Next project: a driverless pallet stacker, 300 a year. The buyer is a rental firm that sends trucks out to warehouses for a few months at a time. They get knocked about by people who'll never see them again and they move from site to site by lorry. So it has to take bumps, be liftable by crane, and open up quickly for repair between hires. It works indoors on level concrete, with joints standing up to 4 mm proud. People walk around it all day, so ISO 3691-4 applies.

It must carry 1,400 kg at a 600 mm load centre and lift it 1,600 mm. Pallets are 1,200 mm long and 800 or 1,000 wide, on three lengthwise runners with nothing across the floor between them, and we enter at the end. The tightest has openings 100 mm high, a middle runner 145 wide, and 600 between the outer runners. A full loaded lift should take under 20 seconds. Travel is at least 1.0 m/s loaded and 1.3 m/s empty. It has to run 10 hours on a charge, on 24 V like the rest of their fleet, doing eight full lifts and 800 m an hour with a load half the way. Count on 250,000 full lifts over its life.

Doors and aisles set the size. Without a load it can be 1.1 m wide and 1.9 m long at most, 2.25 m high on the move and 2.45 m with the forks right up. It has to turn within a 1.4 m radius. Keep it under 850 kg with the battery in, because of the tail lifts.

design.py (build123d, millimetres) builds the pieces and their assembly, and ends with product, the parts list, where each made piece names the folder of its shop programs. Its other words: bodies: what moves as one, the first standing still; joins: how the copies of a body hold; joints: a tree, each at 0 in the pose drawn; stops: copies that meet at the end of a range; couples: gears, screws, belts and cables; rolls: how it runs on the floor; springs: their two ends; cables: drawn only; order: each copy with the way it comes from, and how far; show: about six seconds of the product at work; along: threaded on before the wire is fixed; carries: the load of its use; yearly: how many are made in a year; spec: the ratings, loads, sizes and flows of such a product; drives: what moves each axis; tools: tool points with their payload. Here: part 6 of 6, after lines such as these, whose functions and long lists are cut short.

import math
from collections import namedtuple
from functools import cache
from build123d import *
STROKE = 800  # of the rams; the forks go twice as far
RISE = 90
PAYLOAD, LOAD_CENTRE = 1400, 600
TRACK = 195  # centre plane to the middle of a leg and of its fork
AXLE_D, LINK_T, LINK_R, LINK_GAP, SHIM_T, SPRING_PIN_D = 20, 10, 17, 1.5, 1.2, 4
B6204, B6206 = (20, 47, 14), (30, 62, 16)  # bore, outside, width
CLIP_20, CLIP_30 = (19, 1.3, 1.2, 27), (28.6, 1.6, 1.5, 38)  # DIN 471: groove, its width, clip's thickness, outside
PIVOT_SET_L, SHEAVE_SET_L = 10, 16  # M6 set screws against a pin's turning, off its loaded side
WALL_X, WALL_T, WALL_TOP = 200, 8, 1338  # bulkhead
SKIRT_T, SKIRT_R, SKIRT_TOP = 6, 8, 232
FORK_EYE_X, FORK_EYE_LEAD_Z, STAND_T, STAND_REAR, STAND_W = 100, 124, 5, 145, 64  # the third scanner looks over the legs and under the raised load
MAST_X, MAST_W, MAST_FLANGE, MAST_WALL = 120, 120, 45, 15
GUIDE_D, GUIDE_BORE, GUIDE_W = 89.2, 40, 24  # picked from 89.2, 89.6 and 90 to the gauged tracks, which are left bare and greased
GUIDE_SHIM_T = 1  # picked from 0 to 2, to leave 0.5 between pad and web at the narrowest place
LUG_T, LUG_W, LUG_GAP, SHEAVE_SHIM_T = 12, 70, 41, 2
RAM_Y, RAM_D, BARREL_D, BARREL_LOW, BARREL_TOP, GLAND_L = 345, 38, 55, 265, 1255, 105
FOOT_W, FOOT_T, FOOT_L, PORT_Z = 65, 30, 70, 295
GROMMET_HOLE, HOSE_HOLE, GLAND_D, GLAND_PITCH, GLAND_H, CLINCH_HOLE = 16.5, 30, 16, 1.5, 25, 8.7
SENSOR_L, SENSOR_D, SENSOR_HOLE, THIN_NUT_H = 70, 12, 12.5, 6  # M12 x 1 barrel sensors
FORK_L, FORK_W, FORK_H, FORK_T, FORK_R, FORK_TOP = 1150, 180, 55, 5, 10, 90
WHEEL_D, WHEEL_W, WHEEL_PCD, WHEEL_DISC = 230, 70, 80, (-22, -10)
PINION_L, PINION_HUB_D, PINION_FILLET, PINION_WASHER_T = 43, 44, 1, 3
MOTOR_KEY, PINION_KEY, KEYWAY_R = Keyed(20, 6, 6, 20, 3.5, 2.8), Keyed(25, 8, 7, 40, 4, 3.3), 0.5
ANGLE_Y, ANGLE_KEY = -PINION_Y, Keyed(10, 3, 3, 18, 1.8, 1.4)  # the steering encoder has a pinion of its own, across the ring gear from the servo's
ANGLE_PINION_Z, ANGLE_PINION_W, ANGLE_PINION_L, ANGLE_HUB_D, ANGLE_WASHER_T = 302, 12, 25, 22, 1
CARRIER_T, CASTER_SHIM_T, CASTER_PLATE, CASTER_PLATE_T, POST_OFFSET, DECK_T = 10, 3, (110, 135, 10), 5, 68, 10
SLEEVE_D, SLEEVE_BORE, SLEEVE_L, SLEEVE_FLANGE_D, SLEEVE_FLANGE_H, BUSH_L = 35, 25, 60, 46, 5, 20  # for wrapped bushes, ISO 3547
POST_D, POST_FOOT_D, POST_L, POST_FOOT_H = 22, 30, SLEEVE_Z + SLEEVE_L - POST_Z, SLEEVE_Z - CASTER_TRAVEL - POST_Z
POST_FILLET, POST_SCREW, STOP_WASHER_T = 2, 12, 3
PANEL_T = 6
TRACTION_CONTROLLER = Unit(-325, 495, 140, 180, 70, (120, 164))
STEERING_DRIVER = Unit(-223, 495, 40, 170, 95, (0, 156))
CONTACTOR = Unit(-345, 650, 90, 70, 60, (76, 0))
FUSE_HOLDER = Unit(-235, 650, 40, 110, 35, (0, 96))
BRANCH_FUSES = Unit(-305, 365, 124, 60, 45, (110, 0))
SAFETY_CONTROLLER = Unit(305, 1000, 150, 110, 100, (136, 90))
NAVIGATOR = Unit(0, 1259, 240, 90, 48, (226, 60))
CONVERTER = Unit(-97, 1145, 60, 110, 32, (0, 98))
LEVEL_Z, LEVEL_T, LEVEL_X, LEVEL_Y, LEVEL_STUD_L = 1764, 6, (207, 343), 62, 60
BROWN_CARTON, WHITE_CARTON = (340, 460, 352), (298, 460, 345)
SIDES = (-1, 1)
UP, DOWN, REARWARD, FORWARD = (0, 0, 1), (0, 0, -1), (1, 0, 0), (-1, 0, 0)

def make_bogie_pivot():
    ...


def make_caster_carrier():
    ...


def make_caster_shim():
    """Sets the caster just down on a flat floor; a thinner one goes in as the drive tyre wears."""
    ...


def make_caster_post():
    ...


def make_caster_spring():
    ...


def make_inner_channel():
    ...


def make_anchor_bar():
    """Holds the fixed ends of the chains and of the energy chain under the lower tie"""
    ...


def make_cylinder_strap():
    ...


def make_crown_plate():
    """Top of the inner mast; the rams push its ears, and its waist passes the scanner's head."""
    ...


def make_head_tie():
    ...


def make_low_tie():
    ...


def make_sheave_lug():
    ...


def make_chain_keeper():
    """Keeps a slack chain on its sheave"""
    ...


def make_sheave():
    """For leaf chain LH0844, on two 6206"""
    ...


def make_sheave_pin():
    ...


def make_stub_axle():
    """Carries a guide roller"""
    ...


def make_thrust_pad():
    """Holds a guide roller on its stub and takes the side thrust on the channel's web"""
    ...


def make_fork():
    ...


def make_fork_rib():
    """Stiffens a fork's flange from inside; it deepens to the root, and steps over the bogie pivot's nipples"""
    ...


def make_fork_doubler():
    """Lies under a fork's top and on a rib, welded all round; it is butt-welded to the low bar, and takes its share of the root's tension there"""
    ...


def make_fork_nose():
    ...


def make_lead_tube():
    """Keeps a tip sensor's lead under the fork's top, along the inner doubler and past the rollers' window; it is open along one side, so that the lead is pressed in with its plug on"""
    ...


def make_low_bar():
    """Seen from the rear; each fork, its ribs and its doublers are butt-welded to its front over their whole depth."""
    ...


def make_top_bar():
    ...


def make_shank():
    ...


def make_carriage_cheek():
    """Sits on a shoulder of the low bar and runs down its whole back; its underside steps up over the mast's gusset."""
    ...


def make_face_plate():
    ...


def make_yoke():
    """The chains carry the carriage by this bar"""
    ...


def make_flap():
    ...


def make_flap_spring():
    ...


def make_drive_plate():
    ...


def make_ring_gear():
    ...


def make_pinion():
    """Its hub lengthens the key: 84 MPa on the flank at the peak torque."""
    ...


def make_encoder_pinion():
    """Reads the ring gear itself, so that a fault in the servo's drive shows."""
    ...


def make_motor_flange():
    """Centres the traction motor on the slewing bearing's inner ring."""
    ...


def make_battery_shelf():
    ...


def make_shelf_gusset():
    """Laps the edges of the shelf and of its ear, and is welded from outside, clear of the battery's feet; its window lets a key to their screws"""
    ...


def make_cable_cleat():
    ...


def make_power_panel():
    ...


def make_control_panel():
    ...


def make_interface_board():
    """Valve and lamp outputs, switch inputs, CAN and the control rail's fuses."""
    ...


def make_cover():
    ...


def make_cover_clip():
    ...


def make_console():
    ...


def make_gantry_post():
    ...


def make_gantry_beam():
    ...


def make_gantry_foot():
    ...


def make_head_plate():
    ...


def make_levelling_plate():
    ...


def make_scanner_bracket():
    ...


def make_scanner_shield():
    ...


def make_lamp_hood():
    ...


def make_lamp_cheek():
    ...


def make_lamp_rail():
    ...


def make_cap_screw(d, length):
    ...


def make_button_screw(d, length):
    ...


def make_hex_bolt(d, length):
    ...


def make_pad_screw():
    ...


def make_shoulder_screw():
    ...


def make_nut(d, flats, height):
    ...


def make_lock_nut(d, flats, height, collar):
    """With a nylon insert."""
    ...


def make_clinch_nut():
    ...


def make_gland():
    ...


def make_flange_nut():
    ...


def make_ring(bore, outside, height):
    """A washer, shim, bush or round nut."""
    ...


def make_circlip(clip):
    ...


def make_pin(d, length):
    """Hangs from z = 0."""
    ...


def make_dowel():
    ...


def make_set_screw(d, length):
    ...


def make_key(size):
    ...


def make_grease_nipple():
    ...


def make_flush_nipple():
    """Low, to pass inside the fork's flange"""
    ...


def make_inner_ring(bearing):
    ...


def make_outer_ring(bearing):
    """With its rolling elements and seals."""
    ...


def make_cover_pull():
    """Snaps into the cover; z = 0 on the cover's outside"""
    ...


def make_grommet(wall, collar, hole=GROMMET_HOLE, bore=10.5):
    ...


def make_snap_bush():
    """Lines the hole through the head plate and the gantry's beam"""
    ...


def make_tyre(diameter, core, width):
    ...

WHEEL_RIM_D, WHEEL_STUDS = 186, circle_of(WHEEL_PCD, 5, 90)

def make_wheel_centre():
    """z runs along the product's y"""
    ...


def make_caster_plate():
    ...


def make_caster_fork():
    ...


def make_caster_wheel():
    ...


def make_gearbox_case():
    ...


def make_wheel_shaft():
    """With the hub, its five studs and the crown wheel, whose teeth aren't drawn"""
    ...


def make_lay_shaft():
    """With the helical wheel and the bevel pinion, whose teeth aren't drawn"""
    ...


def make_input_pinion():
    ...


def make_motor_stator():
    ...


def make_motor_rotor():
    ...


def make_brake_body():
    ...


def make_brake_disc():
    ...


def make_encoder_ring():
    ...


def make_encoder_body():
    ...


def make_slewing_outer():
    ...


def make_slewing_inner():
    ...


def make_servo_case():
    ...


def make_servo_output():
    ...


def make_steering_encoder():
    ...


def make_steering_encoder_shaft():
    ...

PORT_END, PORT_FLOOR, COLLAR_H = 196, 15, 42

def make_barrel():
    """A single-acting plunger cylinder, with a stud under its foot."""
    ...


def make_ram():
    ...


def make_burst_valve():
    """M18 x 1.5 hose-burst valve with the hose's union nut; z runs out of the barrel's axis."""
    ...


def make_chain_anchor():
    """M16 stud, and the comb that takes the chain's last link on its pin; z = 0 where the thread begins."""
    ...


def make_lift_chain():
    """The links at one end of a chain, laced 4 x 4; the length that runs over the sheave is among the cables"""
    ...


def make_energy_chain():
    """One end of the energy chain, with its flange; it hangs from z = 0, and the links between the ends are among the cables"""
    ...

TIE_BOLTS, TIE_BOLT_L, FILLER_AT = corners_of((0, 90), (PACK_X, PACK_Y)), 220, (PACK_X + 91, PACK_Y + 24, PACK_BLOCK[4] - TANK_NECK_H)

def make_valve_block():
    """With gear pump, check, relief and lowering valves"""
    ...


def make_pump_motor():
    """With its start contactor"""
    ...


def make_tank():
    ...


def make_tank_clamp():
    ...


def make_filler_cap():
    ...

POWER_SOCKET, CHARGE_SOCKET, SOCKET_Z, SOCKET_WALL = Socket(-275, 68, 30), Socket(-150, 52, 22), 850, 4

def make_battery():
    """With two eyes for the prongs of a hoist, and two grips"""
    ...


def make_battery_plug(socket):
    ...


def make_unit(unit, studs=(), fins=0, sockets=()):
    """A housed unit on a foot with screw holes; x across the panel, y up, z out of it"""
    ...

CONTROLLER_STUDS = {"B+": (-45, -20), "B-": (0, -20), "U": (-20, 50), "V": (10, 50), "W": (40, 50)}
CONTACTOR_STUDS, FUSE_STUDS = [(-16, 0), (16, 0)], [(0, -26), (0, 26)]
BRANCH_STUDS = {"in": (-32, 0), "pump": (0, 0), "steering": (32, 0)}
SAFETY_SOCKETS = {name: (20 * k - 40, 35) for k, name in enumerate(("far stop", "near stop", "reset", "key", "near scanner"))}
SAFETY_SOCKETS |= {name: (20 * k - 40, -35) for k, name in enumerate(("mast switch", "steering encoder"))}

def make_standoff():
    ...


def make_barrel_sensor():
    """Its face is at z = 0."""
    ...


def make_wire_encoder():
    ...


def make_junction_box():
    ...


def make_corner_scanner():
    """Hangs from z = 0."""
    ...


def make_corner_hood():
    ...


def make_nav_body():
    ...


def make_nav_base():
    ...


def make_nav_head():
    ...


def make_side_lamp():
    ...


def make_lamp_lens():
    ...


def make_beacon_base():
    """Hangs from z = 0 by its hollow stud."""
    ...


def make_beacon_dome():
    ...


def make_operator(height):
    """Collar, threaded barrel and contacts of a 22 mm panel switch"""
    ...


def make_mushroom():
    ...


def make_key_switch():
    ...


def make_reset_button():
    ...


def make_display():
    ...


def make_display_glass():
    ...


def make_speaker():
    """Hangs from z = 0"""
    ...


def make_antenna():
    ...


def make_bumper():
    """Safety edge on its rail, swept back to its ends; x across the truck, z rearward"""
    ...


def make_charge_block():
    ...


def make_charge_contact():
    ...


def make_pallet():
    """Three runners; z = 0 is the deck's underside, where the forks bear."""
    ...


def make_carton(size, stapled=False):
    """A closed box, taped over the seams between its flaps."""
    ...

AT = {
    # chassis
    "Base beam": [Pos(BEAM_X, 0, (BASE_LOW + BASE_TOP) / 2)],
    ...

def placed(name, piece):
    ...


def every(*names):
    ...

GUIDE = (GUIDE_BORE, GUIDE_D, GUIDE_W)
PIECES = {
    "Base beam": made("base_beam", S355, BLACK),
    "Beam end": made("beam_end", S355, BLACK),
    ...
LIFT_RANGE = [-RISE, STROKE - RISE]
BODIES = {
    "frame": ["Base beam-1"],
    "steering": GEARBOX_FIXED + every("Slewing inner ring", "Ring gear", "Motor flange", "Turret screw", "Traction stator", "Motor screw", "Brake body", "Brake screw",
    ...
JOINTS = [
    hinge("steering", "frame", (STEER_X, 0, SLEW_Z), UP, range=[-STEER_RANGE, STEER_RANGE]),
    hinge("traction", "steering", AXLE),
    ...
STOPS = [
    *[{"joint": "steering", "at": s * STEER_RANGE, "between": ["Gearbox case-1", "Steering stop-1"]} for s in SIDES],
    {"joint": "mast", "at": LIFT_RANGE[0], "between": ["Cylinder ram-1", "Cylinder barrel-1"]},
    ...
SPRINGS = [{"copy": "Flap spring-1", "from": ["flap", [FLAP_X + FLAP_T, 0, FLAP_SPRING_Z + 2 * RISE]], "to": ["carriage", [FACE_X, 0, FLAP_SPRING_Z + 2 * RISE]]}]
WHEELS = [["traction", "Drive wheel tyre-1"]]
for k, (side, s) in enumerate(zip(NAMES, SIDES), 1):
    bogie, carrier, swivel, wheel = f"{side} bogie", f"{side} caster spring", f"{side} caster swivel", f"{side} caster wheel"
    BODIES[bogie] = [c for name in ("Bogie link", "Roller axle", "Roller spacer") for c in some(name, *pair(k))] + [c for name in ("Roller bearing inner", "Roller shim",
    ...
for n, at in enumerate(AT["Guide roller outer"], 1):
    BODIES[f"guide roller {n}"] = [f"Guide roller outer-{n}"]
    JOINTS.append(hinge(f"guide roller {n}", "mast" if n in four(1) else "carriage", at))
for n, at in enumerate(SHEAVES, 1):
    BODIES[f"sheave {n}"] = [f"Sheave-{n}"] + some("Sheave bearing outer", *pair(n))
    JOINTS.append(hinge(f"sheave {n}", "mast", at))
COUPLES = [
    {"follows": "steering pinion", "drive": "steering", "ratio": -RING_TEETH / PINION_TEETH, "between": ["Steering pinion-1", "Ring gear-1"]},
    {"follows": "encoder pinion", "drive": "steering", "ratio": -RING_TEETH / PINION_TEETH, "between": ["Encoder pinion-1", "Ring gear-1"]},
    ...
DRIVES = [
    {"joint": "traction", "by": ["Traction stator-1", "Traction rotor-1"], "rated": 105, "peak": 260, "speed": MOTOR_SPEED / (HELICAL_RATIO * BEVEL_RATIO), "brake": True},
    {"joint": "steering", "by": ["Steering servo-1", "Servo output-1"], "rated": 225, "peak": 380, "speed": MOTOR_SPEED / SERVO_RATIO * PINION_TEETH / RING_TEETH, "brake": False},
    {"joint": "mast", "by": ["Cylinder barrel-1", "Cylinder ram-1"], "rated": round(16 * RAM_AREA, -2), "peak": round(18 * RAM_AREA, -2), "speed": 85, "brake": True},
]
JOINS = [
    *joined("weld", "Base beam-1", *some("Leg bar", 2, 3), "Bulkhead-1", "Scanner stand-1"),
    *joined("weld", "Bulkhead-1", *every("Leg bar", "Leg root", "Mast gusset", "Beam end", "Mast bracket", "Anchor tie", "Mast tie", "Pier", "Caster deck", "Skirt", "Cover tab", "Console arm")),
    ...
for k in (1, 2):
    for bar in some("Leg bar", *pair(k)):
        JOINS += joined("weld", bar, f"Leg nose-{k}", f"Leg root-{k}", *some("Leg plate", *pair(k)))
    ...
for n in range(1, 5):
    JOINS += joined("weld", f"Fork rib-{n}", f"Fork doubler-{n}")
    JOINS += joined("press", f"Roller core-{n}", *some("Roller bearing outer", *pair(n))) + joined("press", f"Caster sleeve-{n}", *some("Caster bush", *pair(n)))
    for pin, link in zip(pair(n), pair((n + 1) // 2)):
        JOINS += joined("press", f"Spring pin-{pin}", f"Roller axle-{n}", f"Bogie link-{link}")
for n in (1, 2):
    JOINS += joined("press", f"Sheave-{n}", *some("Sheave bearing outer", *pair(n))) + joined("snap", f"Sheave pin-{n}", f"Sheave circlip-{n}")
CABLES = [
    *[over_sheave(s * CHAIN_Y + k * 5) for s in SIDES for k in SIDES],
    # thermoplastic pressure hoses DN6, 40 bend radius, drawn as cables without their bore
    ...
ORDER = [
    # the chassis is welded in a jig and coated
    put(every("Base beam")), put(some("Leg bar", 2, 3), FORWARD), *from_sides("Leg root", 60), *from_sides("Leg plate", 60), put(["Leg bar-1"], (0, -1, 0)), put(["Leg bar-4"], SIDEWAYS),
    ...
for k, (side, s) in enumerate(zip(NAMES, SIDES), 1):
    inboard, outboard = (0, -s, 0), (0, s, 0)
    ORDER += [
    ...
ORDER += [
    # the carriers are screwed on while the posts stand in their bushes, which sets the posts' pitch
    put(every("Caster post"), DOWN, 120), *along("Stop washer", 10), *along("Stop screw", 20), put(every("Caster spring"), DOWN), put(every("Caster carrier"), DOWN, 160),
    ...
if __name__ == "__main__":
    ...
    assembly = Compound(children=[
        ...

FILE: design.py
        *placed("Roller bearing outer", make_outer_ring(B6204)),  # Roller bearing outer
        *placed("Roller shim", make_ring(20.1, 28, SHIM_T)),  # Roller shim
        *placed("Spring pin", make_pin(SPRING_PIN_D, 32)),  # Spring pin
        *placed("Bogie pivot", make_bogie_pivot()),  # Bogie pivot
        *placed("Pivot circlip", make_circlip(CLIP_20)),  # Pivot circlip
        *placed("Pivot set screw", make_set_screw(6, PIVOT_SET_L)),  # Pivot set screw

        *placed("Grease nipple", make_grease_nipple()),  # Grease nipple
        *placed("Flush nipple", make_flush_nipple()),  # Flush nipple
        *placed("Caster bush", make_ring(POST_D, SLEEVE_BORE, BUSH_L)),  # Caster bush
        *placed("Caster carrier", make_caster_carrier()),  # Caster carrier
        *placed("Caster shim", make_caster_shim()),  # Caster shim
        *placed("Caster post", make_caster_post()),  # Caster post
        *placed("Caster spring", make_caster_spring()),  # Caster spring
        *placed("Post screw", make_cap_screw(POST_SCREW, 25)),  # Post screw
        *placed("Stop washer", make_ring(8.4, 34, STOP_WASHER_T)),  # Stop washer
        *placed("Stop screw", make_cap_screw(8, 16)),  # Stop screw
        *placed("Caster plate", make_caster_plate()),  # Caster plate
        *placed("Caster fork", make_caster_fork()),  # Caster fork
        *placed("Caster wheel", make_caster_wheel()),  # Caster wheel
        *placed("Caster screw", make_cap_screw(10, 20)),  # Caster screw
        *placed("Drive plate", make_drive_plate()),  # Drive plate
        *placed("Plate dowel", make_dowel()),  # Plate dowel
        *placed("Plate screw", make_cap_screw(10, 40)),  # Plate screw
        *placed("Slewing outer ring", make_slewing_outer()),  # Slewing outer ring
        *placed("Slewing inner ring", make_slewing_inner()),  # Slewing inner ring
        *placed("Slewing screw", make_cap_screw(8, 30)),  # Slewing screw
        *placed("Ring gear", make_ring_gear()),  # Ring gear
        *placed("Motor flange", make_motor_flange()),  # Motor flange
        *placed("Turret screw", make_cap_screw(8, 100)),  # Turret screw
        *placed("Gearbox case", make_gearbox_case()),  # Gearbox case
        *placed("Gearbox hub seal", make_ring(30, 62, 7)),  # Gearbox hub seal
        *placed("Gearbox hub bearing", make_ring(30, 62, 17.3)),  # Gearbox hub bearing
        *placed("Gearbox crown bearing", make_ring(25, 47, 15)),  # Gearbox crown bearing
        *placed("Gearbox lay bearing", make_ring(20, 42, 12)),  # Gearbox lay bearing
        *placed("Gearbox input bearing", make_ring(25, 52, 15)),  # Gearbox input bearing
        *placed("Gearbox wheel shaft", make_wheel_shaft()),  # Gearbox wheel shaft
        *placed("Gearbox lay shaft", make_lay_shaft()),  # Gearbox lay shaft
        *placed("Gearbox input pinion", make_input_pinion()),  # Gearbox input pinion
        *placed("Drive wheel centre", make_wheel_centre()),  # Drive wheel centre
        *placed("Drive wheel tyre", make_tyre(WHEEL_D, WHEEL_RIM_D, WHEEL_W)),  # Drive wheel tyre
        *placed("Wheel nut", make_flange_nut()),  # Wheel nut
        *placed("Traction stator", make_motor_stator()),  # Traction stator
        *placed("Traction rotor", make_motor_rotor()),  # Traction rotor
        *placed("Motor screw", make_cap_screw(8, 30)),  # Motor screw
        *placed("Key", make_key(MOTOR_KEY)),  # Key
        *placed("Brake body", make_brake_body()),  # Brake body
        *placed("Brake disc", make_brake_disc()),  # Brake disc
        *placed("Brake screw", make_cap_screw(6, 60)),  # Brake screw
        *placed("Encoder ring", make_encoder_ring()),  # Encoder ring
        *placed("Encoder set screw", make_set_screw(4, 10)),  # Encoder set screw
        *placed("Encoder body", make_encoder_body()),  # Encoder body
        *placed("Encoder screw", make_cap_screw(4, 10)),  # Encoder screw
        *placed("Steering servo", make_servo_case()),  # Steering servo
        *placed("Servo output", make_servo_output()),  # Servo output
        *placed("Servo screw", make_cap_screw(6, 25)),  # Servo screw
        *placed("Steering pinion", make_pinion()),  # Steering pinion
        *placed("Pinion key", make_key(PINION_KEY)),  # Pinion key
        *placed("Pinion washer", make_ring(8.4, 34, PINION_WASHER_T)),  # Pinion washer
        *placed("Pinion screw", make_cap_screw(8, 20)),  # Pinion screw
        *placed("Steering encoder", make_steering_encoder()),  # Steering encoder
        *placed("Steering encoder shaft", make_steering_encoder_shaft()),  # Steering encoder shaft
        *placed("Steering encoder screw", make_cap_screw(5, 16)),  # Steering encoder screw
        *placed("Encoder pinion", make_encoder_pinion()),  # Encoder pinion
        *placed("Encoder pinion key", make_key(ANGLE_KEY)),  # Encoder pinion key
        *placed("Encoder pinion washer", make_ring(4.3, 16, ANGLE_WASHER_T)),  # Encoder pinion washer
        *placed("Encoder pinion screw", make_cap_screw(4, 10)),  # Encoder pinion screw
        *placed("Inner channel", make_inner_channel()),  # Inner channel
        *placed("Crown plate", make_crown_plate()),  # Crown plate
        *placed("Head tie", make_head_tie()),  # Head tie
        *placed("Low tie", make_low_tie()),  # Low tie
        *placed("Sheave lug", make_sheave_lug()),  # Sheave lug
        *placed("Chain keeper", make_chain_keeper()),  # Chain keeper
        *placed("Stub axle", make_stub_axle()),  # Stub axle
        *placed("Guide shim", make_ring(GUIDE_BORE + 0.1, 50, GUIDE_SHIM_T)),  # Guide shim
        *placed("Guide roller inner", make_inner_ring(GUIDE)),  # Guide roller inner
        *placed("Guide roller outer", make_outer_ring(GUIDE)),  # Guide roller outer
        *placed("Thrust pad", make_thrust_pad()),  # Thrust pad
        *placed("Pad screw", make_pad_screw()),  # Pad screw
        *placed("Sheave", make_sheave()),  # Sheave
        *placed("Sheave bearing inner", make_inner_ring(B6206)),  # Sheave bearing inner
        *placed("Sheave bearing outer", make_outer_ring(B6206)),  # Sheave bearing outer
        *placed("Sheave shim", make_ring(30.1, 40, SHEAVE_SHIM_T)),  # Sheave shim
        *placed("Sheave pin", make_sheave_pin()),  # Sheave pin
        *placed("Sheave set screw", make_set_screw(6, SHEAVE_SET_L)),  # Sheave set screw
        *placed("Sheave circlip", make_circlip(CLIP_30)),  # Sheave circlip
        *placed("Cylinder barrel", make_barrel()),  # Cylinder barrel
        *placed("Cylinder ram", make_ram()),  # Cylinder ram
        *placed("Burst valve", make_burst_valve()),  # Burst valve
        *placed("Cylinder nut", make_flange_nut()),  # Cylinder nut
        *placed("Ram bolt", make_hex_bolt(12, 40)),  # Ram bolt
        *placed("Cylinder strap", make_cylinder_strap()),  # Cylinder strap
        *placed("Strap screw", make_cap_screw(6, 12)),  # Strap screw
        *placed("Anchor bar", make_anchor_bar()),  # Anchor bar
        *placed("Anchor screw", make_cap_screw(8, 40)),  # Anchor screw
        *placed("Chain anchor", make_chain_anchor()),  # Chain anchor
        *placed("Lift chain", make_lift_chain()),  # Lift chain
        *placed("Anchor nut", make_nut(16, 24, 14.8)),  # Anchor nut
        *placed("Anchor lock nut", make_nut(16, 24, 8)),  # Anchor lock nut
        *placed("Energy chain", make_energy_chain()),  # Energy chain
        *placed("Energy chain screw", make_cap_screw(4, 12)),  # Energy chain screw
        *placed("Valve block", make_valve_block()),  # Valve block
        *placed("Pump motor", make_pump_motor()),  # Pump motor
        *placed("Oil tank", make_tank()),  # Oil tank
        *placed("Filler cap", make_filler_cap()),  # Filler cap
        *placed("Tank clamp", make_tank_clamp()),  # Tank clamp
        *placed("Tie bolt", make_hex_bolt(6, TIE_BOLT_L)),  # Tie bolt
        *placed("Pack bolt", make_hex_bolt(10, 25)),  # Pack bolt
        *placed("Low bar", make_low_bar()),  # Low bar
        *placed("Top bar", make_top_bar()),  # Top bar
        *placed("Shank", make_shank()),  # Shank
        *placed("Carriage cheek", make_carriage_cheek()),  # Carriage cheek
        *placed("Face plate", make_face_plate()),  # Face plate
        *placed("Yoke", make_yoke()),  # Yoke
        *placed("Fork", make_fork()),  # Fork
        *placed("Fork rib", make_fork_rib()),  # Fork rib
        *placed("Fork doubler", make_fork_doubler()),  # Fork doubler
        *placed("Lead tube", make_lead_tube()),  # Lead tube
        *placed("Fork nose", make_fork_nose()),  # Fork nose
        *placed("Pallet flap", make_flap()),  # Pallet flap
        *placed("Flap pivot", make_shoulder_screw()),  # Flap pivot
        *placed("Flap spring", make_flap_spring()),  # Flap spring
        *placed("Spring seat screw", make_button_screw(6, 14)),  # Spring seat screw
        *placed("Spring seat nut", make_lock_nut(6, 10, 5.2, 1.8)),  # Spring seat nut
        *placed("Flap stop", make_hex_bolt(6, 50)),  # Flap stop
        *placed("Flap stop nut", make_nut(6, 10, 5.2)),  # Flap stop nut
        *placed("Junction box", make_junction_box()),  # Junction box
        *placed("Junction screw", make_cap_screw(5, 10)),  # Junction screw
        *placed("Wire stud", make_cap_screw(6, 12)),  # Wire stud
        *placed("Tip sensor", make_barrel_sensor()),  # Tip sensor
        *placed("Proximity switch", make_barrel_sensor()),  # Proximity switch
        *placed("Mast switch", make_barrel_sensor()),  # Mast switch
        *placed("Sensor nut", make_nut(12, 18, THIN_NUT_H)),  # Sensor nut
        *placed("Height encoder", make_wire_encoder()),  # Height encoder
        *placed("Height encoder screw", make_cap_screw(6, 12)),  # Height encoder screw
        *placed("Grommet", make_grommet(WALL_T, PANEL_T + 1)),  # Grommet
        *placed("Skirt grommet", make_grommet(SKIRT_T, 2)),  # Skirt grommet
        *placed("Stand grommet", make_grommet(STAND_T, 2)),  # Stand grommet
        *placed("Hose grommet", make_grommet(WALL_T, 2, HOSE_HOLE, 13)),  # Hose grommet
        *placed("Deck grommet", make_grommet(DECK_T, 2)),  # Deck grommet
        *placed("Cable gland", make_gland()),  # Cable gland
        *placed("Power panel", make_power_panel()),  # Power panel
        *placed("Control panel", make_control_panel()),  # Control panel
        *placed("Panel screw", make_cap_screw(6, 12)),  # Panel screw
        *placed("Traction controller", make_unit(TRACTION_CONTROLLER, CONTROLLER_STUDS.values())),  # Traction controller
        *placed("Steering driver", make_unit(STEERING_DRIVER)),  # Steering driver
        *placed("Main contactor", make_unit(CONTACTOR, CONTACTOR_STUDS)),  # Main contactor
        *placed("Main fuse", make_unit(FUSE_HOLDER, FUSE_STUDS)),  # Main fuse
        *placed("Branch fuses", make_unit(BRANCH_FUSES, BRANCH_STUDS.values())),  # Branch fuses
        *placed("Safety controller", make_unit(SAFETY_CONTROLLER, sockets=SAFETY_SOCKETS.values())),  # Safety controller
        *placed("Navigation controller", make_unit(NAVIGATOR, fins=17)),  # Navigation controller
        *placed("Converter", make_unit(CONVERTER, fins=5)),  # Converter
        *placed("Unit screw", make_cap_screw(5, 10)),  # Unit screw
        *placed("Standoff", make_standoff()),  # Standoff
        *placed("Interface board", make_interface_board()),  # Interface board
        *placed("Board screw", make_cap_screw(3, 6)),  # Board screw
        *placed("Battery shelf", make_battery_shelf()),  # Battery shelf
        *placed("Shelf gusset", make_shelf_gusset()),  # Shelf gusset
        *placed("Cable cleat", make_cable_cleat()),  # Cable cleat
        *placed("Clinch nut", make_clinch_nut()),  # Clinch nut
        *placed("Shelf screw", make_cap_screw(8, 12)),  # Shelf screw
        *placed("Battery", make_battery()),  # Battery
        *placed("Battery screw", make_cap_screw(6, 12)),  # Battery screw
        *placed("Battery stop", make_cap_screw(6, 10)),  # Battery stop
        *placed("Battery plug", make_battery_plug(POWER_SOCKET)),  # Battery plug
        *placed("Charging plug", make_battery_plug(CHARGE_SOCKET)),  # Charging plug
        *placed("Corner scanner", make_corner_scanner()),  # Corner scanner
        *placed("Corner scanner hood", make_corner_hood()),  # Corner scanner hood
        *placed("Corner scanner screw", make_button_screw(5, 12)),  # Corner scanner screw
        *placed("Fork scanner", make_corner_scanner()),  # Fork scanner
        *placed("Fork scanner hood", make_corner_hood()),  # Fork scanner hood
        *placed("Fork scanner screw", make_button_screw(5, 12)),  # Fork scanner screw
        *placed("Bumper", make_bumper()),  # Bumper
        *placed("Bumper screw", make_cap_screw(6, 12)),  # Bumper screw
        *placed("Charging block", make_charge_block()),  # Charging block
        *placed("Charging contact", make_charge_contact()),  # Charging contact
        *placed("Charging screw", make_button_screw(6, 16)),  # Charging screw
        *placed("Gantry post", make_gantry_post()),  # Gantry post
        *placed("Gantry beam", make_gantry_beam()),  # Gantry beam
        *placed("Gantry foot", make_gantry_foot()),  # Gantry foot
        *placed("Gantry screw", make_cap_screw(8, 12)),  # Gantry screw
        *placed("Head plate", make_head_plate()),  # Head plate
        *placed("Lamp rail", make_lamp_rail()),  # Lamp rail
        *placed("Snap bush", make_snap_bush()),  # Snap bush
        *placed("Levelling stud", make_pin(6, LEVEL_STUD_L)),  # Levelling stud
        *placed("Levelling nut", make_nut(6, 10, 5.2)),  # Levelling nut
        *placed("Levelling plate", make_levelling_plate()),  # Levelling plate
        *placed("Scanner bracket", make_scanner_bracket()),  # Scanner bracket
        *placed("Bracket screw", make_hex_bolt(6, 12)),  # Bracket screw
        *placed("Navigation scanner", make_nav_body()),  # Navigation scanner
        *placed("Navigation scanner base", make_nav_base()),  # Navigation scanner base
        *placed("Navigation scanner head", make_nav_head()),  # Navigation scanner head
        *placed("Scanner screw", make_cap_screw(6, 16)),  # Scanner screw
        *placed("Scanner shield", make_scanner_shield()),  # Scanner shield
        *placed("Shield screw", make_button_screw(6, 10)),  # Shield screw
        *placed("Lamp hood", make_lamp_hood()),  # Lamp hood
        *placed("Lamp cheek", make_lamp_cheek()),  # Lamp cheek
        *placed("Side lamp", make_side_lamp()),  # Side lamp
        *placed("Lamp lens", make_lamp_lens()),  # Lamp lens
        *placed("Lamp nut", make_ring(56, 66, 8)),  # Lamp nut
        *placed("Lamp screw", make_button_screw(6, 12)),  # Lamp screw
        *placed("Beacon base", make_beacon_base()),  # Beacon base
        *placed("Beacon dome", make_beacon_dome()),  # Beacon dome
        *placed("Cover", make_cover()),  # Cover
        *placed("Cover pull", make_cover_pull()),  # Cover pull
        *placed("Cover clip", make_cover_clip()),  # Cover clip
        *placed("Clip screw", make_cap_screw(6, 10)),  # Clip screw
        *placed("Cover screw", make_button_screw(6, 8)),  # Cover screw
        *placed("Console", make_console()),  # Console
        *placed("Console screw", make_button_screw(6, 10)),  # Console screw
        *placed("Arm screw", make_button_screw(5, 10)),  # Arm screw
        *placed("Stop button", make_operator(11)),  # Stop button
        *placed("Stop button head", make_mushroom()),  # Stop button head
        *placed("Key switch", make_key_switch()),  # Key switch
        *placed("Reset button", make_reset_button()),  # Reset button
        *placed("Button nut", make_ring(22, 29, 6)),  # Button nut
        *placed("Display", make_display()),  # Display
        *placed("Display glass", make_display_glass()),  # Display glass
        *placed("Display screw", make_button_screw(4, 14)),  # Display screw
        *placed("Display nut", make_lock_nut(4, 7, 3.2, 1.8)),  # Display nut
        *placed("Speaker", make_speaker()),  # Speaker
        *placed("Speaker screw", make_button_screw(4, 8)),  # Speaker screw
        *placed("Antenna", make_antenna()),  # Antenna
        *placed("Pallet", make_pallet()),  # Pallet
        *placed("Brown carton", make_carton(BROWN_CARTON)),  # Brown carton
        *placed("White carton", make_carton(WHITE_CARTON, stapled=True)),  # White carton
    ])

LOAD_NEWTONS = round(PAYLOAD * 9.81)
LOAD_GRAMS = sum(PIECES[name]["grams"] * len(AT[name]) for name in ("Pallet", "Brown carton", "White carton"))

product = {
    "name": "Driverless pallet stacker",
    "yearly": 300,
    "pieces": PIECES,
    "bodies": BODIES,
    "joins": JOINS,
    "joints": JOINTS,
    "stops": STOPS,
    "couples": COUPLES,
    "springs": SPRINGS,
    "drives": DRIVES,
    # Sideways, with this load and the casters' springs yielding, a leg lifts at 11 degrees in the travelling position. With the forks at the top it lifts at 4.7,
    # and the truck overturns at 5.7 to 6.2, as the casters trail; the platform test asks for 3.4. Empty, a leg lifts at 0.15 g.
    "tools": [{"on": "Fork-1", "at": [-LOAD_CENTRE, 0, FORK_TOP + 2 * RISE], "payload_kg": PAYLOAD}],
    "rolls": {"along": FORWARD, "wheels": WHEELS, "driven_by": "traction"},
    "carries": [{"on": every("Fork"), "newtons": LOAD_NEWTONS}],
    "cables": CABLES,
    "order": ORDER,
    "show": [
        {"move": {"steering": 75}, "seconds": 0.6},
        {"move": {"steering": -45}, "seconds": 0.8},
        {"move": {"steering": 0}, "seconds": 0.4},
        {"move": {"traction": -200}, "seconds": 0.9},
        {"move": {"mast": LIFT_RANGE[1]}, "seconds": 1.6},
        {"move": {"traction": -320}, "seconds": 0.6},
        {"move": {"traction": 0}, "seconds": 0.9},
        {"move": {"mast": 0}, "seconds": 1.2},
    ],
    "spec": {
        "grams": 680000 + LOAD_GRAMS,
        "size": [1640, 989, 2060],
        "volts": 24,
        "run_hours": 10,
        # the oil's way from each hose's end to the room under the ram; the valves are inside the power pack
        "flows": [{"of": "oil", "bar": 160, "in": [PORT_END - 2, s * RAM_Y, PORT_Z], "out": [MAST_X, s * RAM_Y, PORT_Z + RISE / 2], "bore": 6} for s in SIDES],
        "work": [{"drive": "mast", "by": "fluid", "out": "carriage", "travel": STROKE, "newtons": LOAD_NEWTONS, "rated": DRIVES[2]["rated"]}],
        "loads": [{"on": fork, "newtons": LOAD_NEWTONS / 2, "way": DOWN, "at": [-LOAD_CENTRE, s * TRACK, FORK_TOP + 2 * RISE]} for fork, s in zip(every("Fork"), SIDES)],
    },
}
